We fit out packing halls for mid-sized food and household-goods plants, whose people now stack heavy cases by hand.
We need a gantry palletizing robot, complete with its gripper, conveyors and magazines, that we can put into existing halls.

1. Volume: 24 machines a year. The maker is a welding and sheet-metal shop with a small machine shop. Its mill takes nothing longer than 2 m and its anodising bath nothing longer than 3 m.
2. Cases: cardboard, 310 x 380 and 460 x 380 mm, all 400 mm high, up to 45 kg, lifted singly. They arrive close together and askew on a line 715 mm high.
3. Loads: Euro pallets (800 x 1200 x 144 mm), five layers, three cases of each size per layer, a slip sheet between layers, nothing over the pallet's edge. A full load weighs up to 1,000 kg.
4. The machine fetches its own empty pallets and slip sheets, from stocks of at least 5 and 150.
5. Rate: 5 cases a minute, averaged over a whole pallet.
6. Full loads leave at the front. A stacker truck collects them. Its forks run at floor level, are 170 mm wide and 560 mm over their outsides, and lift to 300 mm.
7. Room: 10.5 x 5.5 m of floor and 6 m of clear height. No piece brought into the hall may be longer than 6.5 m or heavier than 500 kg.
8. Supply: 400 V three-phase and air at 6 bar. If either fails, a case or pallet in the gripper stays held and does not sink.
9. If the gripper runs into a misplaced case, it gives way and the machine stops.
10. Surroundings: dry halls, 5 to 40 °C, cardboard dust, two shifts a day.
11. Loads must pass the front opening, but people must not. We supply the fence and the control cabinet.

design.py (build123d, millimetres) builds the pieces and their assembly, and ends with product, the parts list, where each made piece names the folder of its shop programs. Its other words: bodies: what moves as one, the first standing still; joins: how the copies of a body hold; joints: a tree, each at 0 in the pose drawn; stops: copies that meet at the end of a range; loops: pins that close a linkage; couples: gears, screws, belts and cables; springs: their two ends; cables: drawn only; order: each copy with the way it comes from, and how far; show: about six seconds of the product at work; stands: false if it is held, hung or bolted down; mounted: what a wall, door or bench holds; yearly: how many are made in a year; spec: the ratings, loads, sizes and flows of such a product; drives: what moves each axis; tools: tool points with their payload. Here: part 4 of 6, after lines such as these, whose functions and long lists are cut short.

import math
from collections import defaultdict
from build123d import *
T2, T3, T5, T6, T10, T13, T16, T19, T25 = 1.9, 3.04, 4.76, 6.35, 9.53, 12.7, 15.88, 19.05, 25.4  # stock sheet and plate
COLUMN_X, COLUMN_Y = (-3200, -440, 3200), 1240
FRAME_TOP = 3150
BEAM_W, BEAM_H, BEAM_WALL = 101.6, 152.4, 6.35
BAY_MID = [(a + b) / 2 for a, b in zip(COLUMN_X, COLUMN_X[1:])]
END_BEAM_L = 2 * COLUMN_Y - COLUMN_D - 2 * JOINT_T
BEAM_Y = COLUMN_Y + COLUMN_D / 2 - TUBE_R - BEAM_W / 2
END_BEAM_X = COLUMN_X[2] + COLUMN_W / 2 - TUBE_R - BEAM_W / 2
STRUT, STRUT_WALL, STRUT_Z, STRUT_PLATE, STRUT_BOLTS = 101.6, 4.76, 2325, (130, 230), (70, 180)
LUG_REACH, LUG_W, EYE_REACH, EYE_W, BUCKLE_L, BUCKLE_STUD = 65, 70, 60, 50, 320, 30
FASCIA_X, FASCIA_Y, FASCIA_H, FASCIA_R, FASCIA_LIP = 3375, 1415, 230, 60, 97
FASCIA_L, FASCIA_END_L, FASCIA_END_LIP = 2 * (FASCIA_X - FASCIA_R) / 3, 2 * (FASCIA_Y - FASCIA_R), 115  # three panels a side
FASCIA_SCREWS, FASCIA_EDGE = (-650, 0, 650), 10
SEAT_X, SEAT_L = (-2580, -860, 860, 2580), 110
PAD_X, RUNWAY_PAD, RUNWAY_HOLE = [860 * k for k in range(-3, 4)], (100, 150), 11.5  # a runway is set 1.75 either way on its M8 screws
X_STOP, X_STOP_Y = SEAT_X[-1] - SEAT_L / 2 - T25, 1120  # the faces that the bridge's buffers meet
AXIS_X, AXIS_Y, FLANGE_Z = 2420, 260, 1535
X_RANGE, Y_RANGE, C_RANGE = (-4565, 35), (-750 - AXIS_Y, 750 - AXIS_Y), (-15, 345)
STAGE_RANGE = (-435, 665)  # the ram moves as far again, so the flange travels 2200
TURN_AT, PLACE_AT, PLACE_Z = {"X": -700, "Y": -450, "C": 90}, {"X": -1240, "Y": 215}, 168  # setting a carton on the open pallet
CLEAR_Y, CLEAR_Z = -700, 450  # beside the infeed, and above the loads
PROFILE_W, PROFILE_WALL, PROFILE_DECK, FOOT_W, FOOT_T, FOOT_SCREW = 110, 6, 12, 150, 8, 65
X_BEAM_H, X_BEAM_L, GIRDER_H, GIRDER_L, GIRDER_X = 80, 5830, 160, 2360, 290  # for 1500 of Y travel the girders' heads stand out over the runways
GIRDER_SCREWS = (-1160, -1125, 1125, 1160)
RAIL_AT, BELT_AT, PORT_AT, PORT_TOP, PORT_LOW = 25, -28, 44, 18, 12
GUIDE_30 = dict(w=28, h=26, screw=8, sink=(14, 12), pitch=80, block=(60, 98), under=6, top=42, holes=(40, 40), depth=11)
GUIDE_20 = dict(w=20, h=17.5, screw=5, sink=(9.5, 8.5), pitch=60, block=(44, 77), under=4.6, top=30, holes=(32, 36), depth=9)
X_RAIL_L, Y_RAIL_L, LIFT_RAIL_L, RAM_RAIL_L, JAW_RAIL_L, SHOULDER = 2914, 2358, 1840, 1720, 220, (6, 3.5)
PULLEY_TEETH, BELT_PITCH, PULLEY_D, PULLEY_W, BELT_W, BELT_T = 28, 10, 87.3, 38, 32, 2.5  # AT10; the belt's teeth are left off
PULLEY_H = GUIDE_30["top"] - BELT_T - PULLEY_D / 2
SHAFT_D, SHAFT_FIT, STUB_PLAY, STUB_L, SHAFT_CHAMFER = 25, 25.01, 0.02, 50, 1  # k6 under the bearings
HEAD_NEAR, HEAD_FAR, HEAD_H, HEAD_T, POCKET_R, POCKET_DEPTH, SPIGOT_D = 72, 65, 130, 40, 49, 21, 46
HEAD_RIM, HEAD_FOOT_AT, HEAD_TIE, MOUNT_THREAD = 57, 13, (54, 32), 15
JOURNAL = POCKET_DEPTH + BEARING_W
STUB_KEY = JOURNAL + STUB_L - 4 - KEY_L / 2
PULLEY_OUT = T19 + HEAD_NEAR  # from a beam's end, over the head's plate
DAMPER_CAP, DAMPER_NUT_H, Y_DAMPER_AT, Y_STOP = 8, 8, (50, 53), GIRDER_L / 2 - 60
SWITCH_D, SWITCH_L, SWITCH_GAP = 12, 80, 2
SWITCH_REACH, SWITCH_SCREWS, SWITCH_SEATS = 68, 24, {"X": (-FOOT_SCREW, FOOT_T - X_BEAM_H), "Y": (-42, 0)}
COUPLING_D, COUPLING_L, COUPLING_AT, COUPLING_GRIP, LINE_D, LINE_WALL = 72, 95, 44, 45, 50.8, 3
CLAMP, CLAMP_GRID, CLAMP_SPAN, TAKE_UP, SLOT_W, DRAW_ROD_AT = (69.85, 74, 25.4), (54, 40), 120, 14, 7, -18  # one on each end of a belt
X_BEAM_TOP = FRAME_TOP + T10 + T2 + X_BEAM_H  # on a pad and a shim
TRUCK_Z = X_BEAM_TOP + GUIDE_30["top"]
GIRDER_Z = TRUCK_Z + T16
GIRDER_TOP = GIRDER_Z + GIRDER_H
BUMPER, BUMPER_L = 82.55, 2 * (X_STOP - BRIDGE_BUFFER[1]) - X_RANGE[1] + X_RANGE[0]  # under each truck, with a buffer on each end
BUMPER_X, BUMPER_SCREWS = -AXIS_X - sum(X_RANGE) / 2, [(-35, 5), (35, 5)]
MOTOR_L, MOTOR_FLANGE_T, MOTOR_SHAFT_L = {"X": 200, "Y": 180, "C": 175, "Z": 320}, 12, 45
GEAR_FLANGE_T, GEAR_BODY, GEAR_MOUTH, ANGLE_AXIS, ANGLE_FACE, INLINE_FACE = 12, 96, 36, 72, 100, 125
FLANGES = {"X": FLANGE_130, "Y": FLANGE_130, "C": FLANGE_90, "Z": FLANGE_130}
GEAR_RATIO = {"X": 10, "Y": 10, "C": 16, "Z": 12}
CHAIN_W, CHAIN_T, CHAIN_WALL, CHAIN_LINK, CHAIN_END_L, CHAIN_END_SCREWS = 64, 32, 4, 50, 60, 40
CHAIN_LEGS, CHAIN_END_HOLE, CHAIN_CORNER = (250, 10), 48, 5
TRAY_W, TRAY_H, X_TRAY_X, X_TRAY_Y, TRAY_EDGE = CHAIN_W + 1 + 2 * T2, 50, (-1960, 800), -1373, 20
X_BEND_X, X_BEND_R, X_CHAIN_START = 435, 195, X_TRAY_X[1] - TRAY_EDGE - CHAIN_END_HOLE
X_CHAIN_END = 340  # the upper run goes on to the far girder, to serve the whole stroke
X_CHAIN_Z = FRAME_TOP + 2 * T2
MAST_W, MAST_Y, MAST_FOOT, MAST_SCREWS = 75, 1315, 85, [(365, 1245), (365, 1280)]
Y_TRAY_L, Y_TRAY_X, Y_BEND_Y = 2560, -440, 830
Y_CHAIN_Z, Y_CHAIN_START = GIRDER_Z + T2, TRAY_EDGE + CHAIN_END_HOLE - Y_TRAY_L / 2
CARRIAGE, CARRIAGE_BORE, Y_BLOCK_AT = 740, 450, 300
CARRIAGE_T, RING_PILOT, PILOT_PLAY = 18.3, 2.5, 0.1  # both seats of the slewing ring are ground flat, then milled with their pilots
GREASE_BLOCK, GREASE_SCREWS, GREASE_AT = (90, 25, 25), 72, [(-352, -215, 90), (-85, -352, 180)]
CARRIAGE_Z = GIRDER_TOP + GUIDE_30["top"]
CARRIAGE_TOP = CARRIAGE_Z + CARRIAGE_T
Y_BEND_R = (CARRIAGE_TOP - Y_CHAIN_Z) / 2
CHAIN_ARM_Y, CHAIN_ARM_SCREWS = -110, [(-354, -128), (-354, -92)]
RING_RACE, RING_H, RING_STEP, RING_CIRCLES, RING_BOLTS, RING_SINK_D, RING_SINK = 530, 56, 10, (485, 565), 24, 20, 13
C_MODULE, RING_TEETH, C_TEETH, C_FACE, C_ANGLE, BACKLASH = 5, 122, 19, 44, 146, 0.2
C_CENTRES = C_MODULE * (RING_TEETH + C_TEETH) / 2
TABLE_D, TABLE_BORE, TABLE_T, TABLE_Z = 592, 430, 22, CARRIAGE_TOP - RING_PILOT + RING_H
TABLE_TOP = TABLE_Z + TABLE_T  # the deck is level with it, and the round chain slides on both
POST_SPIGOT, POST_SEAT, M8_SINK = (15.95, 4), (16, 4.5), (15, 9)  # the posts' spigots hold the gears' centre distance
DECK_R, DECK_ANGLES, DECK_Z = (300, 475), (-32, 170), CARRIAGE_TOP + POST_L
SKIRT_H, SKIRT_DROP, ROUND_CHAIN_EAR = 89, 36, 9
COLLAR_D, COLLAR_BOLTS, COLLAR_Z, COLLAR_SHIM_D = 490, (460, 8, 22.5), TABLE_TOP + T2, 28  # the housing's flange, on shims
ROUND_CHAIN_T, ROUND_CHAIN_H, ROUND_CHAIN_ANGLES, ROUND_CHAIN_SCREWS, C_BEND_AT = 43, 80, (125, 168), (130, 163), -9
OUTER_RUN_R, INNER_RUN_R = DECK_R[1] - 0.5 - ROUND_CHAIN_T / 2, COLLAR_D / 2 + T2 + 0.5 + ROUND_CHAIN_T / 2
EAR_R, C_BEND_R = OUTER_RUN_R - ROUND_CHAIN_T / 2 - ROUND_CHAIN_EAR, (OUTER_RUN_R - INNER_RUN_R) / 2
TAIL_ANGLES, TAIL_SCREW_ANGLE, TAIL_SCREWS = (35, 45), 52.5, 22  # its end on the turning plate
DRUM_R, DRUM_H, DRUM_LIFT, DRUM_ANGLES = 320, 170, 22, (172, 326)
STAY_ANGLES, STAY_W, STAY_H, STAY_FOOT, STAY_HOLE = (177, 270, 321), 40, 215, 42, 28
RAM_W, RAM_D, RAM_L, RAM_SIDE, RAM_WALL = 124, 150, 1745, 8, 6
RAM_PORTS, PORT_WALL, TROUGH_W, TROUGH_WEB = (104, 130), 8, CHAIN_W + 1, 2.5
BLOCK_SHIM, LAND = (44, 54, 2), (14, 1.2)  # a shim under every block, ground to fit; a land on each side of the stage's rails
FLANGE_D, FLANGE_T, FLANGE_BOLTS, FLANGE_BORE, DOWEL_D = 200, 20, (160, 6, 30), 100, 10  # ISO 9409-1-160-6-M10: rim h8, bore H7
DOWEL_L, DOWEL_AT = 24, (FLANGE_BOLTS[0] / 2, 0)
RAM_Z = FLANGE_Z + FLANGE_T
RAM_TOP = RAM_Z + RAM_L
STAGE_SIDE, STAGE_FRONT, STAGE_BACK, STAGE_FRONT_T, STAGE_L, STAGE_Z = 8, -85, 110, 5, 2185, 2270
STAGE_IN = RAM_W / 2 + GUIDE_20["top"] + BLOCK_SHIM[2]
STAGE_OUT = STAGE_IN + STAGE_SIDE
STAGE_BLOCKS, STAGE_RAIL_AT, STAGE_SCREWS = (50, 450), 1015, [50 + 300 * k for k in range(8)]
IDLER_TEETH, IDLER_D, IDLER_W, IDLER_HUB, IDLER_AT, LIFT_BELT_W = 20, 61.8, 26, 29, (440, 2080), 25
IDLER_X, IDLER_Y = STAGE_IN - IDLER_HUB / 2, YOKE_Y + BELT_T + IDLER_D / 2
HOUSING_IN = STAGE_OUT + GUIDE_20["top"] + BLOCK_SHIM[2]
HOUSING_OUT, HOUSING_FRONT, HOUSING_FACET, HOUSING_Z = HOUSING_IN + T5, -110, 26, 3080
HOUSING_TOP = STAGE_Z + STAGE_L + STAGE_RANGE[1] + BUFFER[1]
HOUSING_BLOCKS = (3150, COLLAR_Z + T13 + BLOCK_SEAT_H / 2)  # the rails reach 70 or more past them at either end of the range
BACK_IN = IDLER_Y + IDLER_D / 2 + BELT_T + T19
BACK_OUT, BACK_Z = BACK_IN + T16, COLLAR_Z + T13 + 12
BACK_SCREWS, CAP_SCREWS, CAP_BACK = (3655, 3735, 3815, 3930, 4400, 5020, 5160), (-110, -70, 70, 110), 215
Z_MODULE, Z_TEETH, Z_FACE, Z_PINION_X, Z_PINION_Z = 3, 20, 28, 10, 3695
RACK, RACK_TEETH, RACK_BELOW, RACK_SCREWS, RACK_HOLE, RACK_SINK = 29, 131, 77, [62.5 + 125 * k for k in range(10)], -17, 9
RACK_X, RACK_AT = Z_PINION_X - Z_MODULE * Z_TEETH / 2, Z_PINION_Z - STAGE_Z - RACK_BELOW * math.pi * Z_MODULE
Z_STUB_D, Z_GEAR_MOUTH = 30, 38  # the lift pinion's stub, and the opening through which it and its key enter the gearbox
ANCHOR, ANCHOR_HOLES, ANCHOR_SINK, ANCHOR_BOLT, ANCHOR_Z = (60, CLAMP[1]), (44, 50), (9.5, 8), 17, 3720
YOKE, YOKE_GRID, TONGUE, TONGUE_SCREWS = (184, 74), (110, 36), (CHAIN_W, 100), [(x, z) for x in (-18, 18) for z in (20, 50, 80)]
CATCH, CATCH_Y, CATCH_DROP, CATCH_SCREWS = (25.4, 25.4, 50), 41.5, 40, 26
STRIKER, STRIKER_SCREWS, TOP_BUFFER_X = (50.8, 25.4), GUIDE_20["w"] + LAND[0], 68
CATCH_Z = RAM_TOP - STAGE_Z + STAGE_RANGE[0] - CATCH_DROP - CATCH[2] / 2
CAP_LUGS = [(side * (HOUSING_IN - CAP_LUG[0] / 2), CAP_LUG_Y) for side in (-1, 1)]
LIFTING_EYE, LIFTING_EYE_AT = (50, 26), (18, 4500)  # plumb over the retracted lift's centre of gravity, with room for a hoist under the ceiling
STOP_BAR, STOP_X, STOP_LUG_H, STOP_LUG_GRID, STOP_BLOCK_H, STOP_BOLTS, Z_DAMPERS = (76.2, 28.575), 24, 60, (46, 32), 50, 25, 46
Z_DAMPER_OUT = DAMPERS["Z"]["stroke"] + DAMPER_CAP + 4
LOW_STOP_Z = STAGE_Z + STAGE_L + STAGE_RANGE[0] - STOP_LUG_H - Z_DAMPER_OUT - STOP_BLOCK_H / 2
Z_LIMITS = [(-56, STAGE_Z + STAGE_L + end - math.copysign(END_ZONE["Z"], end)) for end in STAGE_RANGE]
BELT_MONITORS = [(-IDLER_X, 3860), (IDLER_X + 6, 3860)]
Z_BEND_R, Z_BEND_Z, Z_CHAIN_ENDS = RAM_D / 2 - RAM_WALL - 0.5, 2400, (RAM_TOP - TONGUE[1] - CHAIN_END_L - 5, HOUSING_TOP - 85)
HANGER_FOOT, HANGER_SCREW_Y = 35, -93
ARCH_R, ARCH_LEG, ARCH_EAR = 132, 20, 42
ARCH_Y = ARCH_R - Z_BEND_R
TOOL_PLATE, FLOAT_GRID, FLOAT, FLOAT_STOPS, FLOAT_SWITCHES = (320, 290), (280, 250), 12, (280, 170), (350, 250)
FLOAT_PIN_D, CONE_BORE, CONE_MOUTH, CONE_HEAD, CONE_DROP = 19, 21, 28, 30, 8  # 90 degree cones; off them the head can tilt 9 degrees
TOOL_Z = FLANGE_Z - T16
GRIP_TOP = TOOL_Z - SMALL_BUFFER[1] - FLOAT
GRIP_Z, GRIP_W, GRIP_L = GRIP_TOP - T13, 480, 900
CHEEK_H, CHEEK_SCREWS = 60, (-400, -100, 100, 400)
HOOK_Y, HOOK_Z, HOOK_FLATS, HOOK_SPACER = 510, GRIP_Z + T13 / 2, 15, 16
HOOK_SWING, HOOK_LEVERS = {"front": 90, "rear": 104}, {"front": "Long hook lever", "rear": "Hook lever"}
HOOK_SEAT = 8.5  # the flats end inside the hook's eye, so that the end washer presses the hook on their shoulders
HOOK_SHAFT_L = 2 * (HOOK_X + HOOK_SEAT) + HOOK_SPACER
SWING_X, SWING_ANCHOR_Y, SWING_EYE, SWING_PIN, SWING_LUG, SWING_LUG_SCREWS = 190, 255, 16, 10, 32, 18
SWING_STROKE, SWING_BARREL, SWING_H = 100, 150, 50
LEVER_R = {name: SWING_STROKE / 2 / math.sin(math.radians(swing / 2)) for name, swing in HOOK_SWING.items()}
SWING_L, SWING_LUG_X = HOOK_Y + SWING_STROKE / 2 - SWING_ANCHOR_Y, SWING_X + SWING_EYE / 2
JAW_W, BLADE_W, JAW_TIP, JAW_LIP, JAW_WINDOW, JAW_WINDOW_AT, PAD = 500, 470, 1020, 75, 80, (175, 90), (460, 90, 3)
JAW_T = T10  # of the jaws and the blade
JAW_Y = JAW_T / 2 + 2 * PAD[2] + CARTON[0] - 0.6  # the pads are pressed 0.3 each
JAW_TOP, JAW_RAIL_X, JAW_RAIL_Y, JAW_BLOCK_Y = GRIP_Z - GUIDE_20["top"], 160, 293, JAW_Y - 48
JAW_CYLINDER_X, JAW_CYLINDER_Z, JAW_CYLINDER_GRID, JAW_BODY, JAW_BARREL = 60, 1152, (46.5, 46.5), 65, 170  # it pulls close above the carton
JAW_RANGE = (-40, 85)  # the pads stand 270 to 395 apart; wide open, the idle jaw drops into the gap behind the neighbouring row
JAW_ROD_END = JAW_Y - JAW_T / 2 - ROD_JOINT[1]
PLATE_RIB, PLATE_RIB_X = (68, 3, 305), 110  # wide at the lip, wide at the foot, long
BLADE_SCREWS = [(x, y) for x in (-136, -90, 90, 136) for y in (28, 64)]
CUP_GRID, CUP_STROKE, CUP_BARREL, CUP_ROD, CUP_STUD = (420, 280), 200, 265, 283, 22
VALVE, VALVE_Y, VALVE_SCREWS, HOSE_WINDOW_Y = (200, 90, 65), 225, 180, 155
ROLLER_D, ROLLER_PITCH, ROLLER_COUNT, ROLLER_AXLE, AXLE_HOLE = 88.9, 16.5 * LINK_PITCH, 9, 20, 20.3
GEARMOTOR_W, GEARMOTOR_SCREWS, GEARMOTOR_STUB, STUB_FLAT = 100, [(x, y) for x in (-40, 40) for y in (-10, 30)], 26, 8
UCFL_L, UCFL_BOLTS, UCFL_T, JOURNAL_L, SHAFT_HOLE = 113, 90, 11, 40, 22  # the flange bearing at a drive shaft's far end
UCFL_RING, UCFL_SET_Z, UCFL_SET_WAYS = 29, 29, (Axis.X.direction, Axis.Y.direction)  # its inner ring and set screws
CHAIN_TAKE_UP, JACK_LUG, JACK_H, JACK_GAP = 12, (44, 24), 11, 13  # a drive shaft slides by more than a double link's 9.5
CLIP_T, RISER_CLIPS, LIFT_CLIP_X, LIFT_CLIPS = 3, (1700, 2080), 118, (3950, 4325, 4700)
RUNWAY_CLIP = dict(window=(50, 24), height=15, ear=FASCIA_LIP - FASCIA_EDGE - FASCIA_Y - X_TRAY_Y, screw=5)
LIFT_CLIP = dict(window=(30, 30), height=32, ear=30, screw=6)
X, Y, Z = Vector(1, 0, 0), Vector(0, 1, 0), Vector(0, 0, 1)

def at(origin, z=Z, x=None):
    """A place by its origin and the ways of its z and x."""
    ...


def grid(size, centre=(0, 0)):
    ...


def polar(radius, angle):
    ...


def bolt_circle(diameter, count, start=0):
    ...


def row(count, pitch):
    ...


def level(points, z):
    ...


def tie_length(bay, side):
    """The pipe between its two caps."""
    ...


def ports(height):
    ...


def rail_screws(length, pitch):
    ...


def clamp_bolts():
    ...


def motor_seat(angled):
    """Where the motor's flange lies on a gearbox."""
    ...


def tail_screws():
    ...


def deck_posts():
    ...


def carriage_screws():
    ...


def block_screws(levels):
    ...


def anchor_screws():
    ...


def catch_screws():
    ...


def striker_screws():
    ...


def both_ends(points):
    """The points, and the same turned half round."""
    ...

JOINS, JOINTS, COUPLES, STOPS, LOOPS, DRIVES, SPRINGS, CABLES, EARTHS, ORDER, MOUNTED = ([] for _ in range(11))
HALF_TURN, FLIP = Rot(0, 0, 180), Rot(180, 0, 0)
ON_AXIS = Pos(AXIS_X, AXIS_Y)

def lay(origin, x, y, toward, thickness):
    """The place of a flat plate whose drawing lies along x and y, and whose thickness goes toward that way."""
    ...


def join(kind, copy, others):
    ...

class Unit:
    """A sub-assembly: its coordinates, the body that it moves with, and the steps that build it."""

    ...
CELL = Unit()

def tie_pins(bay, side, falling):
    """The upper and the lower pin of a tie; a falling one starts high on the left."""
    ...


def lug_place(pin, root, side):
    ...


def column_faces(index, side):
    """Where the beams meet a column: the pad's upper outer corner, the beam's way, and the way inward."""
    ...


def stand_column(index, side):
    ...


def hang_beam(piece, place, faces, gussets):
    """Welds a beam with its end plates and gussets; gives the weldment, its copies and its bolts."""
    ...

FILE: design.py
def fit_tie(bay, side, falling):
    high, low = tie_pins(bay, side, falling)
    inward = Y * -side
    tie, pipe = CELL.bench("tie", at(high, inward, (low - high).normalized())), round(tie_length(bay, side))
    tube = tie.fit(f"{SIDES[side]} {BAYS[bay]} tie", at((EYE_REACH + T19, 0, 0), X))
    cap = tie.fit("Tie cap", at((EYE_REACH, 0, 0), X), -X, weld=tube)
    tie.fit("Tie cap", at((EYE_REACH + T19 + pipe, 0, 0), X), X, weld=tube)
    tie.fit("Tie eye", Pos(0, 0, -T13 / 2), -X, weld=cap)
    adjuster = tie.bench("adjuster")
    adjuster.fit("Turnbuckle", Pos((low - high).length, 0) * HALF_TURN)
    adjuster.fit("Thin nut M20", at((EYE_REACH + 2 * T19 + pipe, 0, 0), X), -X, 50)
    tie.take(adjuster, X)
    CELL.take(tie, inward)
    CELL.screws("Bolt M16x30", [pin + inward * (T13 / 2) for pin in (high, low)], inward, aside=inward * 400)


def weld_runway_seats(weldment, tube, bay, side):
    y, seats = side * (BEAM_Y - BEAM_W), {}
    for x in SEAT_X[2 * bay : 2 * bay + 2]:
        seats[x] = [weldment.fit("Beam seat", Pos(x, y, FRAME_TOP), Y * -side, weld=tube)]
        for end in (-1, 1):
            face, way = x + end * SEAT_L / 2, X * end
            if x * end == SEAT_X[0]:
                weldment.fit("Runway stop", lay((face, 0, FRAME_TOP), Y * side, Z, way, T25), way, 40, weld=[tube, *seats[x]])
            else:
                weldment.fit("Seat cap", at((face, y, FRAME_TOP - BEAM_H / 2), way, Y), way, 40, weld=seats[x])
    for x in PAD_X:
        if COLUMN_X[bay] < x < COLUMN_X[bay + 1]:
            weldment.fit("Runway pad", Pos(x, side * COLUMN_Y, FRAME_TOP), weld=[tube, *seats.get(x, [])])


def build_frame():
    for index in range(3):
        for side in SIDES:
            stand_column(index, side)
    for index, out in ((0, -X), (2, X)):
        strut = CELL.bench("strut", at((COLUMN_X[index], 0, STRUT_Z), Y, X))
        tube = strut.fit("Strut", Pos(0, 0, -END_BEAM_L / 2))
        for way in (-Z, Z):
            strut.fit("Strut end plate", at(way * (END_BEAM_L / 2), way, X), way, weld=tube)
        CELL.take(strut, out)
        for side in SIDES:
            CELL.screws("Bolt M16x30", [(x, side * END_BEAM_L / 2, z) for x, z in grid(STRUT_BOLTS, (COLUMN_X[index], STRUT_Z))], Y * -side)
        place = at(out * END_BEAM_X + Z * FRAME_TOP, Z, out.cross(Z))
        weldment, _, _, bolts = hang_beam("End beam", place, [column_faces(index, side)[-1] for side in SIDES], ("End", "End"))
        CELL.take(weldment, Z, 700)
        for points, way, inward in bolts:
            CELL.screws("Bolt M16x30", points, way, aside=inward * 400)
    for side in SIDES:
        for bay, gussets in enumerate((("Wide", "Narrow"), ("Narrow", "Medium"))):
            faces = [column_faces(bay, side)[bay], column_faces(bay + 1, side)[0]]
            weldment, tube, plates, bolts = hang_beam(f"{SIDES[side]} {BAYS[bay]} beam", Pos(BAY_MID[bay], side * BEAM_Y, FRAME_TOP), faces, gussets)
            weld_runway_seats(weldment, tube, bay, side)
            for plate, falling, root in zip(plates, (True, False), (-X, X)):
                weldment.fit("Tie lug", lug_place(tie_pins(bay, side, falling)[0], root, side), -root, weld=plate)
            CELL.take(weldment, Z, 700)
            for points, way, inward in bolts:
                CELL.screws("Bolt M16x30", points, way, aside=inward * 400)
            fit_tie(bay, side, True)
            fit_tie(bay, side, False)


def fit_guide(unit, guide, piece, length, places, blocks, body):
    """Screws down rails that lie end to end along z, and gives the blocks on them, for the caller to run on."""
    screw = f"Screw M{guide['screw']}x{25 if guide is GUIDE_30 else 16}"
    for z in places:
        unit.fit(piece, Pos(0, 0, z), Y, 100)
        unit.screws(screw, [(0, guide["h"] - guide["sink"][1], z + s) for s in rail_screws(length, guide["pitch"])], Y)
    return [unit.copy("Large block" if guide is GUIDE_30 else "Small block", Pos(0, 0, z), body) for z in blocks]


def fit_sensor(unit, piece, seat, way, reach):
    """Screws a sensor in from the given way until its face is reach beyond the seat, and locks it there."""
    unit.fit(piece, at(Vector(seat) - way * reach, way), way, reach + 5)
    unit.fit("Sensor nut", at(seat, way), way, SWITCH_L - reach + 5)


def fit_clip(unit, piece, place, clip):
    seat = unit.within(place)
    seat.fit(piece, travel=60)
    seat.screws(f"Screw M{clip['screw']}x12", [(-clip["ear"], 0, CLIP_T)], Z)


def fit_earth_screw(unit, point, way):
    """It holds the lug of an earth lead on bare metal."""
    unit.screws("Screw M6x12", [point], way)
    EARTHS.append(on(unit, Vector(point) + way * 50, Vector(point) + way * 6))


def fit_draw_rod(unit, z):
    """It draws the clamps on a belt's two ends together, which tensions the belt."""
    unit.fit("Stud M6x230", at((0, 115, z), Y), Y)
    for end in (-1, 1):
        unit.fit("Lock nut M6", at((0, end * (CLAMP_SPAN + CLAMP[1]) / 2, z), Y * end), Y * end, 30)


def fit_belt_clamps(unit):
    """Once the belt is tensioned, their bolts are tightened with a spanner from the side."""
    clamps = unit.fit("Belt clamp", [Pos(0, y) for y in row(2, CLAMP_SPAN)], -Z)
    unit.fit("Flange bolt", [at(p, -Z) for p in level(clamp_bolts(), -CLAMP[2])], -Z, 40)
    fit_draw_rod(unit, DRAW_ROD_AT)
    return clamps[0]


def fit_damper(unit, axis, tip, way, nut_at, nut_way):
    """Screwed in from behind until its cap stands at tip."""
    copy = unit.fit(f"{axis} damper", at(tip, way), -way, 200)
    unit.fit(f"{axis} damper nut", at(Vector(tip) - way * nut_at, nut_way, X), nut_way, 120)
    return copy


def fit_chain_end(unit, place, way):
    link = unit.within(place)
    link.fit("Chain end", way=way)
    link.screws("Screw M5x10", [(CHAIN_END_HOLE, y, CHAIN_WALL) for y in row(2, CHAIN_END_SCREWS)], Z, aside=Z * RAM_D)


def pulley_head(beam, axis, end, shaft, spin):
    """A pulley on its shaft and bearings, shut in its head and screwed to its plate."""
    length = BEAMS[axis][1]
    group = beam.bench("pulley head")
    head = group.within(at((BELT_AT, PULLEY_H, end * (length / 2 + PULLEY_OUT)), X, Z * end))
    spindle = head.fit(shaft, body=spin)
    head.fit("Key", Location(), X, 40, spin, press=spindle)
    pulley = head.fit("Pulley", body=spin)
    seats = (Location(), FLIP)
    for turn in seats:
        side, place = head.within(turn), Pos(0, 0, -JOURNAL)
        inner, _ = side.fit_unit([("Bearing inner ring", place, spin), ("Bearing outer ring", place)], -Z)
        join("press", inner, spindle)
        side.fit("Head half", Location(), -Z)
    for turn in seats:
        head.within(turn).screws("Screw M6x35", [(*HEAD_TIE, -HEAD_T / 2)], -Z)
    for way in {"Idler shaft": (), "Driven shaft": (-1,), "Drive shaft": (-1, 1)}[shaft]:
        head.fit("Key", Pos(0, 0, way * STUB_KEY), X, 100, spin, press=spindle)
    group.fit(f"{axis} head plate", lay((0, 0, end * length / 2), X, Y, Z * end, T19), Z * -end)
    group.screws("Screw M8x30", level(grid((2 * HEAD_FOOT_AT, 2 * HEAD_RIM), (BELT_AT, PULLEY_H)), end * length / 2), Z * -end)
    return group, head, spindle, pulley


def fit_gearbox(seat, axis, spin):
    """The gearbox of an axis, on a face whose +z looks outward."""
    angled = axis in "XZ"
    name = "Angle gearbox" if axis == "X" else f"{axis} gearbox"
    _, output, hub = seat.fit_unit([(name,), (f"{name} output", Location(), spin), (f"{name} input", motor_seat(angled).location, f"{axis} rotor")], Z)
    seat.screws("Screw M8x25", level(grid(FLANGES[axis]["mount"]), GEAR_FLANGE_T), Z)
    seat.joint(spin, "hinge", spin, (0, 0, 0), Z)
    COUPLES.append({"follows": f"{axis} rotor", "drive": spin, "ratio": GEAR_RATIO[axis], "between": [hub, output], "unit": True})
    return output, hub


def fit_motor(seat, axis, hub, turn=Location()):
    flange, body = FLANGES[axis], f"{axis} rotor"
    face = seat.within(motor_seat(axis in "XZ").location * turn)
    case, rotor = face.fit_unit([(f"{axis} motor",), (f"{axis} rotor", Location(), body)], Z, 60)
    join("clamp", hub, rotor)
    face.screws(f"Screw M{flange['screw']}x25", level(bolt_circle(flange["circle"], 4, 45), MOTOR_FLANGE_T), Z)
    face.joint(body, "hinge", body, (0, 0, 0), Z)
    DRIVES.append({"joint": axis, "by": [case, rotor], **RATINGS[axis], "brake": True})


def fit_belt_axis(base, axis, beams, along, target):
    """Heads, line shaft and drive of two parallel beams. The first has the motor, at the end toward along; the second the zone switches, for a target at that height."""
    (height, length), spin = BEAMS[axis], f"{axis} shaft"
    ends = [round(Vector(beam.way(Z)).dot(along)) for beam in beams]
    heads = [pulley_head(beam, axis, end, shaft, spin) for beam, end, shaft in zip(beams, ends, ("Drive shaft", "Driven shaft"))]
    drive = Unit(body=base.body, steps=[], name="line shaft")
    near, far = (drive.within(head[1].frame) for head in heads)
    drive.take(heads[0][0], Z)
    hub = FLIP * Pos(0, 0, COUPLING_AT)
    coupling = near.fit("Coupling", hub, -Z, body=spin, clamp=heads[0][2])
    tube = near.fit(f"{axis} line shaft", hub * Pos(0, 0, COUPLING_L - COUPLING_GRIP), -Z, body=spin)
    join("clamp", coupling, tube)
    far.fit("Coupling", hub, Z, body=spin, clamp=[tube, heads[1][2]])
    far.take(heads[1][0], Z)
    base.take(drive, [along * 30, Z * 400])
    idlers = []
    for beam, end in zip(beams, ends):
        body = f"{axis} idler {len(idlers) + 1}"
        group, head, _, pulley = pulley_head(beam, axis, -end, "Idler shaft", body)
        base.take(group, [along * -30, Z * 400])
        head.joint(body, "hinge", body, (0, 0, 0), Z * (1 if beam is beams[0] else -1))
        idlers.append((body, pulley))
        for way in (end, -end):
            beam.screws("Screw M10x40", level(ports(height), way * (length / 2 + T19)), Z * way, aside=X * 80)
    for z in LIMITS[axis]:
        place = at((*SWITCH_SEATS[axis], z), Y, X)
        limit, ledge = beams[1].bench("zone switch", place), beams[1].within(place)
        limit.fit("Switch bracket")
        fit_sensor(limit, "Proximity switch", (-SWITCH_REACH, 0, 0), -Z, target - SWITCH_SEATS[axis][1] - SWITCH_GAP)
        ledge.take(limit, Z)
        ledge.screws("Button screw M5x12", [(0, y, T5) for y in row(2, SWITCH_SCREWS)], Z)
    seat = Unit(heads[0][1].frame * Pos(0, 0, HEAD_T), base.body)
    output, hub = fit_gearbox(seat, axis, spin)
    join("clamp", output, heads[0][2])
    fit_motor(seat, axis, hub, HALF_TURN if axis == "Y" else Location())
    return [head[3] for head in heads], idlers


def thread_belts(axis, beams, pulleys, idlers, clamps):
    """One turn of a pulley moves the slide by its teeth times their pitch."""
    for beam, pulley, (body, idler) in zip(beams, pulleys, idlers):
        belt = beam.fit(f"{axis} belt", at((BELT_AT, PULLEY_H, 0), X, Z), "threaded")
        if beam is beams[0]:
            COUPLES.insert(0, {"follows": f"{axis} shaft", "drive": axis, "ratio": -360 / (PULLEY_TEETH * BELT_PITCH), "between": [pulley, clamps[0]], "belt": belt})
        COUPLES.append({"follows": body, "drive": f"{axis} shaft", "between": [idler, pulley], "belt": belt})


def build_x_axis():
    beams = [CELL.within(at((0, side * COLUMN_Y, X_BEAM_TOP), X * side, Y * side)) for side in SIDES]
    for beam, side in zip(beams, SIDES):
        CELL.fit("Runway shim", [Pos(x, side * COLUMN_Y, FRAME_TOP + T10) for x in PAD_X])
        beam.fit("X beam", way=Y)
        beam.screws_on_washers("Screw M8x20", [(w, FOOT_T - X_BEAM_H, z) for w in (-FOOT_SCREW, FOOT_SCREW) for z in PAD_X], Y)
        track = beam.within(Pos(RAIL_AT, 0))
        blocks = fit_guide(track, GUIDE_30, "X rail", X_RAIL_L, row(2, X_RAIL_L), [side * (AXIS_X + x) for x in (-GIRDER_X, GIRDER_X)], "bridge")
        track.step(blocks, Z * side, 1300)
    pulleys, idlers = fit_belt_axis(CELL, "X", beams, X, GUIDE_30["top"] - BUMPER)
    CELL.joint("X", "slide", "bridge", (AXIS_X, 0, TRUCK_Z), X, X_RANGE, after={"Z": CLEAR_Z})
    bridge, clamps = CELL.within(Pos(AXIS_X, 0), "bridge"), []
    for side in SIDES:
        truck, belt_y = bridge.bench("truck"), side * (COLUMN_Y + BELT_AT)
        truck.fit("Truck", lay((0, 0, TRUCK_Z), X, Y * side, Z, T16))
        clamps.append(fit_belt_clamps(truck.within(at((0, belt_y, TRUCK_Z), Z, Y))))
        bumper = truck.within(Pos(BUMPER_X, side * X_STOP_Y, TRUCK_Z - BUMPER / 2) * TURNED[side])
        bumper.fit("Buffer block", way=-Z)
        bumper.screws("Screw M12x40", level(BUMPER_SCREWS, BUMPER / 2 + T16), Z)
        buffers = [bumper.fit("Bridge buffer", at(way * (BUMPER_L / 2), way), way, 30) for way in (-X, X)]
        bridge.take(truck, Z)
        bridge.screws("Screw M8x25", [p for x in (-GIRDER_X, GIRDER_X) for p in level(grid(GUIDE_30["holes"], (x, side * (COLUMN_Y + RAIL_AT))), GIRDER_Z)], Z)
    STOPS.extend({"joint": "X", "at": end, "between": pair} for end, *pair in zip(X_RANGE, buffers, ("Runway stop-3", "Runway stop-4")))
    thread_belts("X", beams, pulleys, idlers, clamps)


def build_y_axis():
    bridge = CELL.within(Pos(AXIS_X, 0), "bridge")
    beams = [bridge.within(at((side * GIRDER_X, 0, GIRDER_TOP), Y * -side, X * side)) for side in (1, -1)]
    for beam, side in zip(beams, (1, -1)):
        beam.fit("Girder", way=Y)
        beam.screws("Screw M6x20", [(w, FOOT_T - GIRDER_H, z) for w in (-FOOT_SCREW, FOOT_SCREW) for z in GIRDER_SCREWS], Y)
        track = beam.within(Pos(RAIL_AT, 0))
        track.step(fit_guide(track, GUIDE_30, "Y rail", Y_RAIL_L, [0], [-side * (AXIS_Y + y) for y in (-Y_BLOCK_AT, Y_BLOCK_AT)], "carriage"), Z * -side, 1600)
    pulleys, idlers = fit_belt_axis(bridge, "Y", beams, Y, GUIDE_30["top"])
    for beam in beams:
        dampers = [fit_damper(beam, "Y", (*Y_DAMPER_AT, end * Y_STOP), Z * -end, GIRDER_L / 2 - Y_STOP, Z * -end) for end in (-1, 1)]
    STOPS.extend({"joint": "Y", "at": end, "between": ["Carriage-1", damper]} for end, damper in zip(Y_RANGE, dampers))
    bridge.joint("Y", "slide", "carriage", (0, AXIS_Y, CARRIAGE_Z), Y, Y_RANGE)
    carriage = CELL.within(ON_AXIS, "carriage")
    plate, belt_xs = carriage.bench("carriage"), [side * (GIRDER_X + BELT_AT) for side in (1, -1)]
    plate.fit("Carriage", Pos(0, 0, CARRIAGE_Z))
    clamps = [fit_belt_clamps(plate.within(Pos(x, 0, CARRIAGE_Z))) for x in belt_xs]
    carriage.take(plate, Z)
    carriage.screws_on_washers("Screw M8x30", level(carriage_screws(), CARRIAGE_TOP), Z)
    for x, y, turn in GREASE_AT:
        nipples = carriage.within(Pos(x, y, CARRIAGE_TOP) * Rot(0, 0, turn))
        nipples.fit("Grease block")
        nipples.screws("Screw M6x35", level(bolt_circle(GREASE_SCREWS, 2), GREASE_BLOCK[2]), Z)
    thread_belts("Y", beams, pulleys, idlers, clamps)
    seat = Pos(0, 0, CARRIAGE_TOP - RING_PILOT)
    carriage.fit_unit([("Slewing inner ring", seat), ("Slewing gear ring", seat, "column")], Z)
    carriage.screws("Screw M12x45", level(bolt_circle(RING_CIRCLES[0], RING_BOLTS), TABLE_Z - RING_STEP - RING_SINK), Z)
    carriage.joint("C", "hinge", "column", (0, 0, TABLE_Z), Z, C_RANGE)


def build_ram(column):
    ram = column.bench("ram", body="ram")
    ram.fit("Ram", Pos(0, 0, RAM_Z))
    ram.fit("Tool flange", Pos(0, 0, FLANGE_Z), -Z)
    ram.screws("Screw M8x35", level(grid(RAM_PORTS), FLANGE_Z + M8_SINK[1]), -Z)
    rolling_bend(ram, "Z", "column", at((0, 0, Z_BEND_Z), X, Z), Z_BEND_R, *(z - Z_BEND_Z for z in Z_CHAIN_ENDS), Z, -1, "Z ram")
    fit_chain_end(ram, at((0, RAM_D / 2 - RAM_WALL, Z_CHAIN_ENDS[0]), -Y, Z), X)
    ram.fit("Ram yoke", YOKE_PLACE)
    ram.screws("Button screw M6x16", [(x, RAM_D / 2, RAM_TOP - z) for x, z in TONGUE_SCREWS], Y)
    for side in (-1, 1):
        track = ram.within(at((side * RAM_W / 2, 0, 0), Z, Y * -side))
        track.step(fit_guide(track, GUIDE_20, "Ram rail", RAM_RAIL_L, [RAM_Z + RAM_L / 2], [STAGE_Z + z for z in STAGE_BLOCKS], "stage"), Z, 1100)
    return ram


def shim_blocks(unit, levels, inside, outside, screw):
    """The blocks are screwed to both walls only when shims fill the gaps, so that no guide is strained."""
    for side in (-1, 1):
        unit.fit("Block shim", [lay((side * inside, 0, z), Y, Z, X * -side, BLOCK_SHIM[2]) for z in levels], -Z, 700)
        unit.screws(screw, [(side * outside, y, z) for y, z in block_screws(levels)], X * side)


def build_telescope(column):
    """The ram in the middle stage, with the rack, the four idlers and both belts."""
    stage = column.bench("telescope", Pos(0, 0, STAGE_Z), "stage")
    stage.fit("Middle stage")
    stage.take(build_ram(column), -Z, 1200)
    stage.joint("Z ram", "slide", "ram", (0, 0, 0), Z, STAGE_RANGE)
    shim_blocks(stage, STAGE_BLOCKS, STAGE_IN, STAGE_OUT + LAND[1], "Button screw M5x16")
    wheels = {}
    for z, height in zip(IDLER_AT, ("lower", "upper")):
        stage.fit("Idler spacer", at((IDLER_HUB - STAGE_IN, IDLER_Y, z), X), Y)
        for side, hand in HANDS.items():
            centre, body = (side * IDLER_X, IDLER_Y, z), f"{height} {hand} idler"
            wheels[body] = stage.fit_unit([("Idler hub", at(centre, X)), ("Idler wheel", at(centre, X), body)], Y)[1]
            stage.joint(body, "hinge", body, centre, X)
        stage.fit("Idler axle", at((-STAGE_OUT, IDLER_Y, z), X), X)
        for side in HANDS:
            stage.fit("End washer", at((side * STAGE_OUT, IDLER_Y, z), X * side), X * side)
            stage.screws("Screw M8x20", [(side * (STAGE_OUT + T5), IDLER_Y, z)], X * side)
    for side in HANDS:
        stage.fit("Ram catch", Pos(side * (STAGE_IN - CATCH[0] / 2), CATCH_Y, CATCH_Z), Y)
        stage.screws("Screw M8x30", [(side * STAGE_OUT, y, z) for y, z in catch_screws()], X * side)
    back = stage.bench("stage back", at((0, STAGE_BACK, 0), -Y, X))
    back.fit("Stage back")
    back.fit("Rack", Pos(RACK_X, RACK_AT), -Z)
    back.screws("Screw M8x30", [(RACK_X + RACK_HOLE, RACK_AT + y, RACK_SINK - RACK) for y in RACK_SCREWS], -Z)
    lug = (STOP_X, STAGE_L - STOP_LUG_H / 2)
    back.fit("Stop lug", at((*lug, -STOP_BAR[1] / 2), Y, X), -Z)
    back.screws("Screw M10x30", level(grid(STOP_LUG_GRID, lug), T10), Z)
    stage.take(back, Y)
    for side in HANDS:
        stage.screws("Button screw M5x16", [(side * STAGE_OUT, STAGE_BACK - T10 / 2, z) for z in STAGE_SCREWS], X * side)
        track = stage.within(at((side * STAGE_OUT, 0, 0), Z, Y * -side))
        track.step(fit_guide(track, GUIDE_20, "Lift rail", LIFT_RAIL_L, [STAGE_RAIL_AT], [z - STAGE_Z for z in HOUSING_BLOCKS], "column"), Z, 1400)
    stage.fit("Stage striker", Pos(0, 0, STAGE_L - STRIKER[1] / 2))
    for side in HANDS:
        stage.screws("Screw M8x25", [(side * (STAGE_OUT + LAND[1]), y, z) for y, z in striker_screws()], X * side)
    reeve_lift_belts(stage.within(Pos(0, 0, -STAGE_Z)), wheels)
    return stage


def reeve_lift_belts(stage, wheels):
    """The outer run of each belt is fast to the housing and the inner run to the ram, which so moves twice as far as the stage."""
    lead = IDLER_TEETH * BELT_PITCH / 360
    for side, hand in HANDS.items():
        belt = stage.fit("Lift belt", at((side * IDLER_X, IDLER_Y, STAGE_Z + sum(IDLER_AT) / 2), X, Z), "threaded")
        ends, middles = stage.within(at((side * IDLER_X, BACK_IN - T19, ANCHOR_Z), Y, X * side), "column"), row(2, CLAMP_SPAN)
        clamps = ends.fit("Anchor clamp", [Pos(0, y) for y in middles], [Z * -3, X * 200])
        ends.fit("Belt anchor", [Pos(0, y) for y in middles])
        ends.screws("Screw M5x20", [p for y in middles for p in level(grid(ANCHOR_HOLES, (0, y)), T19 - ANCHOR_SINK[1])], Z)
        fit_draw_rod(ends, T19 / 2)  # each belt is drawn to 700 N
        upper, lower = f"upper {hand} idler", f"lower {hand} idler"
        COUPLES.append({"follows": upper, "drive": "Z", "ratio": -1 / lead, "between": [wheels[upper], clamps[0]], "belt": belt})
        COUPLES.append({"follows": lower, "drive": upper, "between": [wheels[lower], wheels[upper]], "belt": belt})
    COUPLES.append({"follows": "Z ram", "drive": upper, "ratio": -lead, "between": ["Ram yoke-1", wheels[upper]], "belt": belt})
    yoke = stage.within(YOKE_PLACE, "ram")
    yoke.fit("Yoke clamp", way=Y, travel=1300)
    yoke.screws("Screw M8x25", level(grid(YOKE_GRID), -T13), -Z, aside=Z * -100)

def weld_housing(column):
    housing = column.bench("housing")
    shell = housing.fit("Lift housing", Pos(0, 0, HOUSING_Z))
    housing.fit("Housing tie", at((0, BACK_OUT, (HOUSING_Z + COLLAR_Z) / 2), -Y, X), Y, weld=shell)
    housing.fit("Cap lug", [Pos(*p, HOUSING_TOP - T13) for p in CAP_LUGS], weld=shell)
    flange = housing.fit("Housing flange", Pos(0, 0, COLLAR_Z), -Z, 600, weld=shell)
    for side in HANDS:
        out = X * side
        seats = housing.fit("Block seat", [lay((side * HOUSING_OUT, 0, z), Y, Z, out, T13) for z in HOUSING_BLOCKS], out, weld=shell)
        join("weld", seats[1], flange)
        housing.fit("Lifting eye", lay((side * (HOUSING_OUT + LIFTING_EYE[1]), *LIFTING_EYE_AT), -out, Z, -Y, T13), out, weld=shell)
    housing.fit("Chain hub", Pos(0, 0, COLLAR_Z), -Z, 600, weld=flange)
    return housing


def build_lift():
    column = CELL.within(ON_AXIS, "column")
    column.fit("Turning plate", Pos(0, 0, TABLE_Z))
    column.screws("Screw M12x30", level(bolt_circle(RING_CIRCLES[1], RING_BOLTS), TABLE_TOP - RING_SINK), Z)
    column.fit("Flange shim", [Pos(*p, TABLE_TOP) for p in bolt_circle(*COLLAR_BOLTS)])
    lift = column.bench("lift")
    lift.take(weld_housing(column), Z)
    lift.take(build_telescope(column), Z, 3800)
    shim_blocks(lift, HOUSING_BLOCKS, HOUSING_IN, HOUSING_OUT + T13, "Button screw M5x25")
    column.take(lift, Z, 2300)
    column.screws("Screw M10x30", level(bolt_circle(*COLLAR_BOLTS), COLLAR_Z + T13), Z)
    column.joint("Z", "slide", "stage", (0, 0, TABLE_Z), Z, STAGE_RANGE, after={"Y": CLEAR_Y, "C": TURN_AT["C"]})

    back = column.bench("housing back")
    back.fit("Housing back", lay((0, BACK_IN, BACK_Z), X, Z, Y, T16))
    stop = back.bench("lower stop", Pos(STOP_X, BACK_IN - STOP_BAR[1] / 2, LOW_STOP_Z))
    stop.fit("Stop block")
    dampers = [fit_damper(stop, "Z", (x, 0, STOP_BLOCK_H / 2 + Z_DAMPER_OUT), Z, STOP_BLOCK_H + Z_DAMPER_OUT, -Z) for x in row(2, Z_DAMPERS)]
    back.take(stop, -Y)
    back.screws("Bolt M12x40", [(STOP_X, BACK_OUT, LOW_STOP_Z + z) for z in row(2, STOP_BOLTS)], Y)
    STOPS.append({"joint": "Z", "at": STAGE_RANGE[0], "between": ["Stop lug-1", dampers[0]]})
    face = at((Z_PINION_X, BACK_OUT, Z_PINION_Z), Y, -X)
    hub = fit_pinion(back.within(face), "Z", Z_STUB_D)
    column.take(back, [Y * 80, Z * 1800])
    for side in HANDS:
        column.screws("Button screw M6x16", [(side * HOUSING_OUT, BACK_IN + T16 / 2, z) for z in BACK_SCREWS], X * side)
    column.screws_on_washers("Screw M10x35", [(x, BACK_OUT, z) for x, z in anchor_screws()], Y)
    fit_motor(column.within(face), "Z", hub)
    for piece, places, target in (("Proximity switch", Z_LIMITS, STAGE_BACK), ("Diffuse sensor", BELT_MONITORS, BACK_IN - T10)):
        for x, z in places:
            fit_sensor(column, piece, (x, BACK_OUT, z), Y, BACK_OUT - target - SWITCH_GAP)
    COUPLES.insert(0, {"follows": "Z pinion", "drive": "Z", "ratio": 360 / (math.pi * Z_MODULE * Z_TEETH), "between": ["Z pinion-1", "Rack-1"]})

    cap = column.bench("cap", Pos(0, 0, HOUSING_TOP))
    cap.fit("Housing cap")
    buffers = cap.fit("Buffer", [at((side * TOP_BUFFER_X, 0, 0), -Z) for side in HANDS], -Z)
    STOPS.append({"joint": "Z", "at": STAGE_RANGE[1], "between": ["Stage striker-1", buffers[0]]})
    cap.fit("Chain hanger", way=-Z)
    cap.screws("Screw M5x12", [(x, HANGER_SCREW_Y, -T5) for x in row(2, CHAIN_END_SCREWS)], -Z)
    fit_chain_end(cap, at((0, -Z_BEND_R, Z_CHAIN_ENDS[1] - HOUSING_TOP), Y, Z), Z)
    column.take(cap, Z)
    column.screws("Screw M6x20", [(x, BACK_IN + T16 / 2, HOUSING_TOP + T10) for x in CAP_SCREWS], Z)
    column.screws("Screw M8x20", level(CAP_LUGS, HOUSING_TOP + T10), Z)
    for z in LIFT_CLIPS:
        fit_clip(column, "Lift clip", at((LIFT_CLIP_X, BACK_OUT, z), Y, X), LIFT_CLIP)
    column.fit("Chain arch", at((0, ARCH_Y, HOUSING_TOP + T10 + ARCH_LEG), X, -Z))
    column.screws("Screw M5x12", level(grid((2 * ARCH_EAR, 2 * ARCH_R - CHAIN_T), (0, ARCH_Y)), HOUSING_TOP + T10 + CHAIN_WALL), Z)


def fit_pinion(seat, axis, shaft=SHAFT_D):
    spin = f"{axis} pinion"
    output, hub = fit_gearbox(seat, axis, spin)
    keyed = seat.bench("pinion", body=spin)
    pinion = keyed.fit(f"{axis} pinion")
    join("clamp", output, pinion)
    keyed.fit("Key", Pos((shaft - SHAFT_D) / 2, 0, STUB_KEY - HEAD_T), X, 100, press=pinion)
    seat.take(keyed, -Z, 100)
    return hub


def fit_round_chain(deck):
    """Its bend slides round the deck as the hub winds the inner run on. The two runs are drawn as the bundles in them"""
    table, ratio = deck.within(body="column"), INNER_RUN_R / (INNER_RUN_R + OUTER_RUN_R)
    for unit, piece, screws in ((deck, "Round chain", [polar(EAR_R, angle) for angle in ROUND_CHAIN_SCREWS]), (table, "Round chain end", tail_screws())):
        unit.fit(piece, travel=1800)
        unit.screws("Screw M5x16", level(screws, CHAIN_WALL), Z)
    deck.fit("C chain bend", Rot(0, 0, C_BEND_AT) * Pos(INNER_RUN_R + C_BEND_R, 0), Z, 1800, "C chain")
    deck.joint("C chain", "hinge", "C chain", (0, 0, 0), Z, [end * ratio for end in C_RANGE], lifts_off=True)
    COUPLES.append({"follows": "C chain", "drive": "C", "ratio": ratio, "cable": True})
    outer = [(deck.body, angle) for angle in range(TAIL_ANGLES[0], ROUND_CHAIN_ANGLES[0] + 1, 30)]
    for z in (ROUND_CHAIN_H / 4, 3 * ROUND_CHAIN_H / 4):
        for radius, run in ((OUTER_RUN_R, outer), (INNER_RUN_R, [(table.body, angle) for angle in (0, TAIL_ANGLES[0])])):
            through = [[body, deck.point((*polar(radius, angle), z)), deck.way(Vector(polar(1, angle + 90)))] for body, angle in [("C chain", C_BEND_AT), *run]]
            CABLES.append({"d": ROUND_CHAIN_H / 2 - 1, "finish": "black plastic", "through": through})


def build_c_drive():
    carriage = CELL.within(ON_AXIS, "carriage")
    deck = carriage.bench("chain deck", Pos(0, 0, DECK_Z))
    plate = deck.fit("Chain deck")
    deck.fit("Deck skirt", Pos(0, 0, -SKIRT_DROP), weld=plate)  # TIG, stitched
    seat = deck.within(Rot(0, 0, C_ANGLE) * Pos(C_CENTRES, 0, T19) * HALF_TURN)
    fit_motor(seat, "C", fit_pinion(seat, "C"), HALF_TURN)
    COUPLES.insert(0, {"follows": "C pinion", "drive": "C", "ratio": -RING_TEETH / C_TEETH, "between": ["C pinion-1", "Slewing gear ring-1"]})
    carriage.fit("Deck post", [Pos(*p, CARRIAGE_TOP) for p in deck_posts()])
    carriage.take(deck, [Z * 70, Vector(polar(700, sum(DECK_ANGLES) / 2))])
    carriage.screws("Screw M8x80", level(deck_posts(), TABLE_TOP - M8_SINK[1]), Z)
    fit_round_chain(carriage.within(Pos(0, 0, TABLE_TOP)))
    guard = carriage.bench("drum", Pos(0, 0, CARRIAGE_TOP))
    drum = guard.fit("Drum", Pos(0, 0, DRUM_LIFT))
    guard.fit("Drum stay", [Rot(0, 0, angle) * Pos(DRUM_R + T2, 0) for angle in STAY_ANGLES], weld=drum)
    carriage.take(guard, Z, 1900)
    carriage.screws("Screw M6x16", [(*polar(DRUM_R + T2 + STAY_HOLE, angle), CARRIAGE_TOP + T3) for angle in STAY_ANGLES], Z)


def build_covers_and_chains():
    for side in SIDES:
        half = CELL.within(Pos(0, 0, FRAME_TOP) * TURNED[side])
        half.fit("Side fascia", [Pos(x, FASCIA_Y) for x in row(3, FASCIA_L)], Y)
        screws = [mid + x for mid in row(3, FASCIA_L) for x in FASCIA_SCREWS]
        clipped = screws[:3] if side == -1 else []
        half.screws("Button screw M5x10", [(x, FASCIA_Y - FASCIA_LIP + FASCIA_EDGE, T2) for x in screws if x not in clipped], Z)
        for x in clipped:
            fit_clip(half, "Runway clip", at((x, -X_TRAY_Y, T2), Z, Y), RUNWAY_CLIP)
        end = half.bench("end fascia")
        sheet = end.fit("End fascia", at((FASCIA_X, 0, 0), Z, -Y))
        end.fit("Fascia corner", [Pos(FASCIA_X - FASCIA_R, way * FASCIA_END_L / 2) * Rot(0, 0, 45 * way - 45) for way in (-1, 1)], weld=sheet)
        half.take(end, X)
        half.screws("Button screw M5x10", [(FASCIA_X - FASCIA_END_LIP + FASCIA_EDGE, y, T2) for y in FASCIA_SCREWS], Z)

    pair = row(2, CHAIN_END_SCREWS)
    lane = CELL.within(Pos(0, X_TRAY_Y, X_CHAIN_Z))
    lane.fit("X chain tray", Pos(sum(X_TRAY_X) / 2, 0, -T2))
    lane.fit("Chain end", Pos(X_CHAIN_START, 0))
    holes = [(X_TRAY_X[0] + TRAY_EDGE, 0, 0), (X_TRAY_X[1] - TRAY_EDGE, 0, CHAIN_WALL)]
    for piece, hole in zip(("Screw M5x12", "Screw M5x16"), holes):
        lane.screws(piece, [hole], Z)
    lane.fit("Lock nut M5", [at((x, 0, -2 * T2), -Z) for x, _, _ in holes], -Z, 200)
    bridge = CELL.within(Pos(AXIS_X, 0), "bridge")
    bridge.fit("Chain mast", Pos(0, 0, GIRDER_Z), [X * 60, Z * 300])
    bridge.screws("Screw M8x20", [(x, -y, GIRDER_Z + T6) for x, y in MAST_SCREWS], Z)
    shelf = Vector(X_CHAIN_END, X_TRAY_Y, X_CHAIN_Z + 2 * X_BEND_R - CHAIN_T)
    fit_chain_end(bridge, Pos(shelf), Z)
    rolling_bend(CELL, "X", "bridge", at((X_BEND_X, X_TRAY_Y, X_CHAIN_Z + X_BEND_R), -Y, X), X_BEND_R, X_CHAIN_START - X_BEND_X, AXIS_X + X_CHAIN_END - X_BEND_X, X)

    trough = bridge.within(Pos(Y_TRAY_X, 0, Y_CHAIN_Z))
    trough.fit("Y chain tray", at((0, 0, -T2), Z, Y), [Z * 20, X * -400])
    trough.screws("Screw M5x12", [(x, Y_TRAY_L / 2 - TRAY_EDGE, 0) for x in pair], Z)
    trough.fit("Chain end", at((0, Y_CHAIN_START, 0), Z, -Y))
    trough.screws("Screw M5x16", [(x, TRAY_EDGE - Y_TRAY_L / 2, CHAIN_WALL) for x in pair], Z)
    carriage = CELL.within(ON_AXIS * Pos(0, 0, CARRIAGE_TOP), "carriage")
    arm = carriage.bench("chain arm")
    arm.fit("Chain arm")
    fit_chain_end(arm, at((Y_TRAY_X, CHAIN_ARM_Y + CHAIN_END_HOLE, 0), -Z, -Y), Z)
    carriage.take(arm, Z)
    carriage.screws("Screw M6x16", level(CHAIN_ARM_SCREWS, T6), Z)
    place = at((Y_TRAY_X, Y_BEND_Y, Y_CHAIN_Z + Y_BEND_R), -X, -Y)
    rolling_bend(bridge, "Y", "carriage", place, Y_BEND_R, Y_BEND_Y - Y_CHAIN_START, Y_BEND_Y - AXIS_Y - CHAIN_ARM_Y - CHAIN_END_HOLE, Y)


def rolling_bend(base, axis, mover, place, radius, lower, upper, along, ratio=0.5, drive=None):
    """An energy chain's bend rolls along its tray at half the slide's speed. Its two straight runs are drawn as the bundles in them"""
    body = f"{axis} chain"
    base.fit(f"{axis} chain bend", place, Z, 1000, body)
    base.joint(body, "slide", body, place.position, along, sorted(end * ratio for end in RANGES[axis]), lifts_off=True)
    COUPLES.append({"follows": body, "drive": drive or axis, "ratio": ratio, "cable": True})
    chain, mid = base.within(place), radius - CHAIN_T / 2
    for z in row(2, CHAIN_W - CHAIN_T):
        for other, y, leg, run in zip((base.body, mover), (-mid, mid), CHAIN_LEGS, (lower, upper)):
            ends = [[name, chain.point((x, y, z)), chain.way(X)] for name, x in ((body, leg), (other, run))]
            CABLES.append({"d": CHAIN_T - 1, "finish": "black plastic", "through": ends})


def build_gripper():
    wrist = CELL.within(ON_AXIS, "ram")
    pins = grid(FLOAT_GRID)
    plate = wrist.bench("tool plate")
    holder = plate.fit("Tool plate", Pos(0, 0, TOOL_Z))
    plate.fit("Centring ring", Pos(0, 0, FLANGE_Z), press=holder)
    plate.fit("Dowel", Pos(*DOWEL_AT, FLANGE_Z - DOWEL_L / 2), press=holder)
    wrist.take(plate, -Z)
    wrist.screws("Screw M10x30", level(bolt_circle(*FLANGE_BOLTS), TOOL_Z), -Z)
    wrist.joint("float", "slide", "gripper", (0, 0, GRIP_TOP), Z, (0, FLOAT))

    head = wrist.bench("gripper", body="gripper")
    deck = head.fit("Gripper deck", Pos(0, 0, GRIP_Z))
    seats = head.fit("Float seat", [at(p, -Z) for p in level(pins, GRIP_Z)], -Z, press=deck)
    buffers = head.fit("Small buffer", [Pos(*p, GRIP_TOP) for p in grid(FLOAT_STOPS)])
    for p in level(grid(FLOAT_SWITCHES), GRIP_TOP):
        fit_sensor(head, "Proximity switch", p, Z, T13 + CONE_DROP - SWITCH_GAP)
    head.fit("Deck grommet", [Pos(*p, GRIP_TOP) for p in both_ends([(0, HOSE_WINDOW_Y)])])
    ends = [(SIDES[side].lower(), head.within(TURNED[side])) for side in SIDES]
    for name, end in ends:
        end.fit("Cylinder lug", at((SWING_LUG_X, SWING_ANCHOR_Y, HOOK_Z + SWING_H), X, -Z))
        end.screws("Screw M5x25", [(SWING_LUG_X + T16 / 2, SWING_ANCHOR_Y + y, GRIP_Z) for y in row(2, SWING_LUG_SCREWS)], -Z)
        for x in (-JAW_RAIL_X, JAW_RAIL_X):
            track = end.within(at((x, 0, GRIP_Z), Y, X))
            track.step(fit_guide(track, GUIDE_20, "Jaw rail", JAW_RAIL_L, [JAW_RAIL_Y], [JAW_BLOCK_Y], f"{name} jaw"), Z)
    for number, p in enumerate(grid(CUP_GRID), 1):
        body, place = f"cup {number}", Pos(*p, GRIP_Z)
        by = head.fit_unit([("Cup cylinder", place), ("Cup piston", place, body)], -Z)
        head.fit("Suction cup", place * Pos(0, 0, -CUP_ROD), -Z, body=body)
        head.joint(body, "slide", body, (*p, GRIP_Z), -Z, (0, CUP_STROKE))
        DRIVES.append({"joint": body, "by": by, **RATINGS["cup"]})
    blade = fit_ribbed_plate(head, "Centre blade", Pos(0, JAW_T / 2, GRIP_Z) * HALF_TURN, -Z)
    head.screws("Screw M6x20", level(BLADE_SCREWS, GRIP_Z - JAW_T), -Z)
    pads = [fit_jaw(end, name, blade) for name, end in ends]
    for number, (_, end) in enumerate(ends):
        cheek = end.bench("cheek", at((GRIP_W / 2, 0, HOOK_Z), X, Y))
        side = cheek.fit("Gripper cheek")
        cheek.fit("Bush", [Pos(y, 0, T13) for y in (-HOOK_Y, HOOK_Y)], press=side)
        end.take(cheek, X)
        end.screws("Screw M6x25", [(GRIP_W / 2 + T13, y, HOOK_Z) for y in CHEEK_SCREWS], X)
        for name, other in ends if number == 0 else ():
            rocker = other.bench("hook shaft", body=f"{name} hooks")
            shaft = rocker.fit("Hook shaft", HOOK_PLACE)
            rocker.fit(HOOK_LEVERS[name], at((SWING_LUG_X, HOOK_Y, HOOK_Z), X, lever_arm(name)), X, weld=shaft)
            head.take(rocker, X, 600)
    for shoulder, way in ((HOOK_SEAT, -Z), (HOOK_SHAFT_L - HOOK_SEAT, Z)):  # on each side one hook folds past the other
        face = shoulder + way.Z * T10
        for name, end in ends:
            shaft = end.within(HOOK_PLACE, f"{name} hooks")
            if way.Z > 0:
                shaft.fit("Hook spacer", Pos(0, 0, shoulder - HOOK_SPACER), way, 60)
            shaft.fit("Hook", Pos(0, 0, min(shoulder, face)), way, 60)
            shaft.fit("End washer", at((0, 0, face), way), way, 60)
            shaft.screws("Screw M8x20", [Z * face + way * T5], way)
    for (name, end), piece in zip(ends, ("Vacuum ejector", "Valve terminal")):
        fit_hook_cylinder(end, name)
        end.fit(piece, Pos(0, VALVE_Y, GRIP_TOP))
        end.screws("Screw M6x20", [(x, VALVE_Y, GRIP_TOP + 8) for x in row(2, VALVE_SCREWS)], Z)
    springs = head.fit("Float spring", [Pos(*p, GRIP_TOP) for p in pins])
    for spring, p in zip(springs, pins):
        SPRINGS.append({"copy": spring, "from": ["gripper", head.point((*p, GRIP_TOP))], "to": ["ram", head.point((*p, TOOL_Z))]})
    wrist.take(head, -Z)
    cones = wrist.fit("Float pin", [Pos(*p, GRIP_Z) for p in pins], -Z, 550)
    wrist.screws("Screw M8x30", level(pins, FLANGE_Z), Z)
    for y in row(2, FLOAT_GRID[1]):
        wrist.fit("Float keeper", Pos(0, y, GRIP_Z - CONE_DROP - T5), [Z * -160, Y * (-y / 4), X * 600])
    wrist.screws("Screw M8x20", level(pins, GRIP_Z - CONE_DROP - T5), -Z)
    STOPS.extend([{"joint": "float", "at": 0, "between": [seats[0], cones[0]]}, {"joint": "float", "at": FLOAT, "between": [buffers[0], holder]}])
    return pads[1]


def fit_ribbed_plate(unit, piece, place, way):
    weldment = unit.bench("ribbed plate", place)
    plate = weldment.fit(piece)
    weldment.fit("Plate rib", [lay((side * PLATE_RIB_X, 0, -JAW_T), -Y, -Z, X * side, T6) for side in HANDS], -Y, weld=plate)  # TIG
    unit.take(weldment, way, 500)
    return plate


def fit_jaw(end, name, blade):
    body, place = f"{name} jaw", at((JAW_CYLINDER_X, JAW_T / 2, JAW_CYLINDER_Z), Y, X)
    by = end.fit_unit([("Jaw cylinder", place), ("Jaw piston", place, body)], Y, 500)
    end.screws("Screw M8x20", [(x, -JAW_T / 2, z) for x, z in grid(JAW_CYLINDER_GRID, (JAW_CYLINDER_X, JAW_CYLINDER_Z))], -Y)
    end.fit("Rod joint", place * Pos(0, 0, JAW_ROD_END), Y, body=body)
    jaw = fit_ribbed_plate(end.within(body=body), "Jaw", Pos(0, JAW_Y, JAW_TOP), Y)
    end.screws("Screw M5x16", [p for x in (-JAW_RAIL_X, JAW_RAIL_X) for p in level(grid(GUIDE_20["holes"], (x, JAW_BLOCK_Y)), JAW_TOP - JAW_T)], -Z, body)
    end.screws("Screw M8x20", [(JAW_CYLINDER_X, JAW_Y + JAW_T, JAW_CYLINDER_Z)], Y, body)
    z = JAW_TIP + PAD[1] / 2
    pads = [end.fit("Jaw pad", at((0, JAW_T / 2, z), Y, -X), -Z, glue=blade), end.fit("Jaw pad", at((0, JAW_Y, z), -Y, X), -Z, body=body, glue=jaw)]
    end.joint(body, "slide", body, (0, JAW_Y, JAW_CYLINDER_Z), Y, JAW_RANGE)
    DRIVES.append({"joint": body, "by": by, **RATINGS["jaw"]})
    return pads


def lever_arm(name):
    """From a hook shaft to its lever's pin, with the rod fully out."""
    radius, back = LEVER_R[name], HOOK_Y - SWING_ANCHOR_Y
    span = math.hypot(back, SWING_H)
    opening = math.acos((span**2 + radius**2 - SWING_L**2) / (2 * span * radius))
    return Vector(0, *polar(radius, math.degrees(math.atan2(SWING_H, -back) - opening)))


def fit_hook_cylinder(end, name):
    hooks, barrel, rod = f"{name} hooks", f"{name} hook barrel", f"{name} hook rod"
    anchor, crank = Vector(SWING_X, SWING_ANCHOR_Y, HOOK_Z + SWING_H), Vector(SWING_X, HOOK_Y, HOOK_Z) + lever_arm(name)
    out = (crank - anchor).normalized()
    by = end.fit_unit([("Hook cylinder", at(anchor, X, out), barrel), ("Hook piston", at(anchor, X, out), rod)], Z)
    for pin, body in ((anchor, "gripper"), (crank, hooks)):
        end.fit("Shoulder screw", at(pin + X * (SWING_EYE / 2), -X), -X, 30, body)
    end.joint(hooks, "hinge", hooks, (0, HOOK_Y, HOOK_Z), X, (0, HOOK_SWING[name]), after={"Z": CLEAR_Z})
    end.joint(barrel, "hinge", barrel, anchor, X)
    end.within(body=barrel).joint(rod, "slide", rod, anchor, -out, (0, SWING_STROKE))
    LOOPS.append({"between": [rod, hooks], "at": end.point(crank), "axis": end.way(X)})
    DRIVES.append({"joint": hooks, "by": by, **RATINGS["hooks"]})


def fit_gearmotor(unit, name, place, roller, wall):
    seat = unit.within(place)
    by = seat.fit_unit([("Gearmotor",), ("Gearmotor shaft", Location(), name)], Z, 60)
    join("press", by[1], roller)
    seat.screws_on_washers("Screw M8x20", level(GEARMOTOR_SCREWS, -wall), -Z)
    seat.joint(name, "hinge", name, (0, 0, 0), Z)
    DRIVES.append({"joint": name, "by": by, **RATINGS["conveyor"]})


def fit_flange_bearing(seat, body, wall):
    seat.fit_unit([("Flange bearing",), ("Flange bearing ring", Location(), body)], Z, 60)
    for way in UCFL_SET_WAYS:
        seat.screws("Set screw M6x6", [way * (ROLLER_AXLE / 2 + 6) + Z * UCFL_SET_Z], way, body)
    seat.screws("Screw M10x30", level(bolt_circle(UCFL_BOLTS, 2), -wall), -Z)
    seat.fit("Lock nut M10", [Pos(*p, UCFL_T) for p in bolt_circle(UCFL_BOLTS, 2)], Z, 60)


def fit_jack(seat, width, side):
    """Its screw pushes a gearmotor or a bearing of that width along its slots, which tensions the chain."""
    seat.fit("Jack lug", lay((-width / 2 - JACK_GAP, 0, JACK_LUG[1] / 2), Y, Z, -X, T13), Z, 60, weld=side)
    seat.screws("Screw M8x40", [(-width / 2 - 40, 0, JACK_H)], -X)
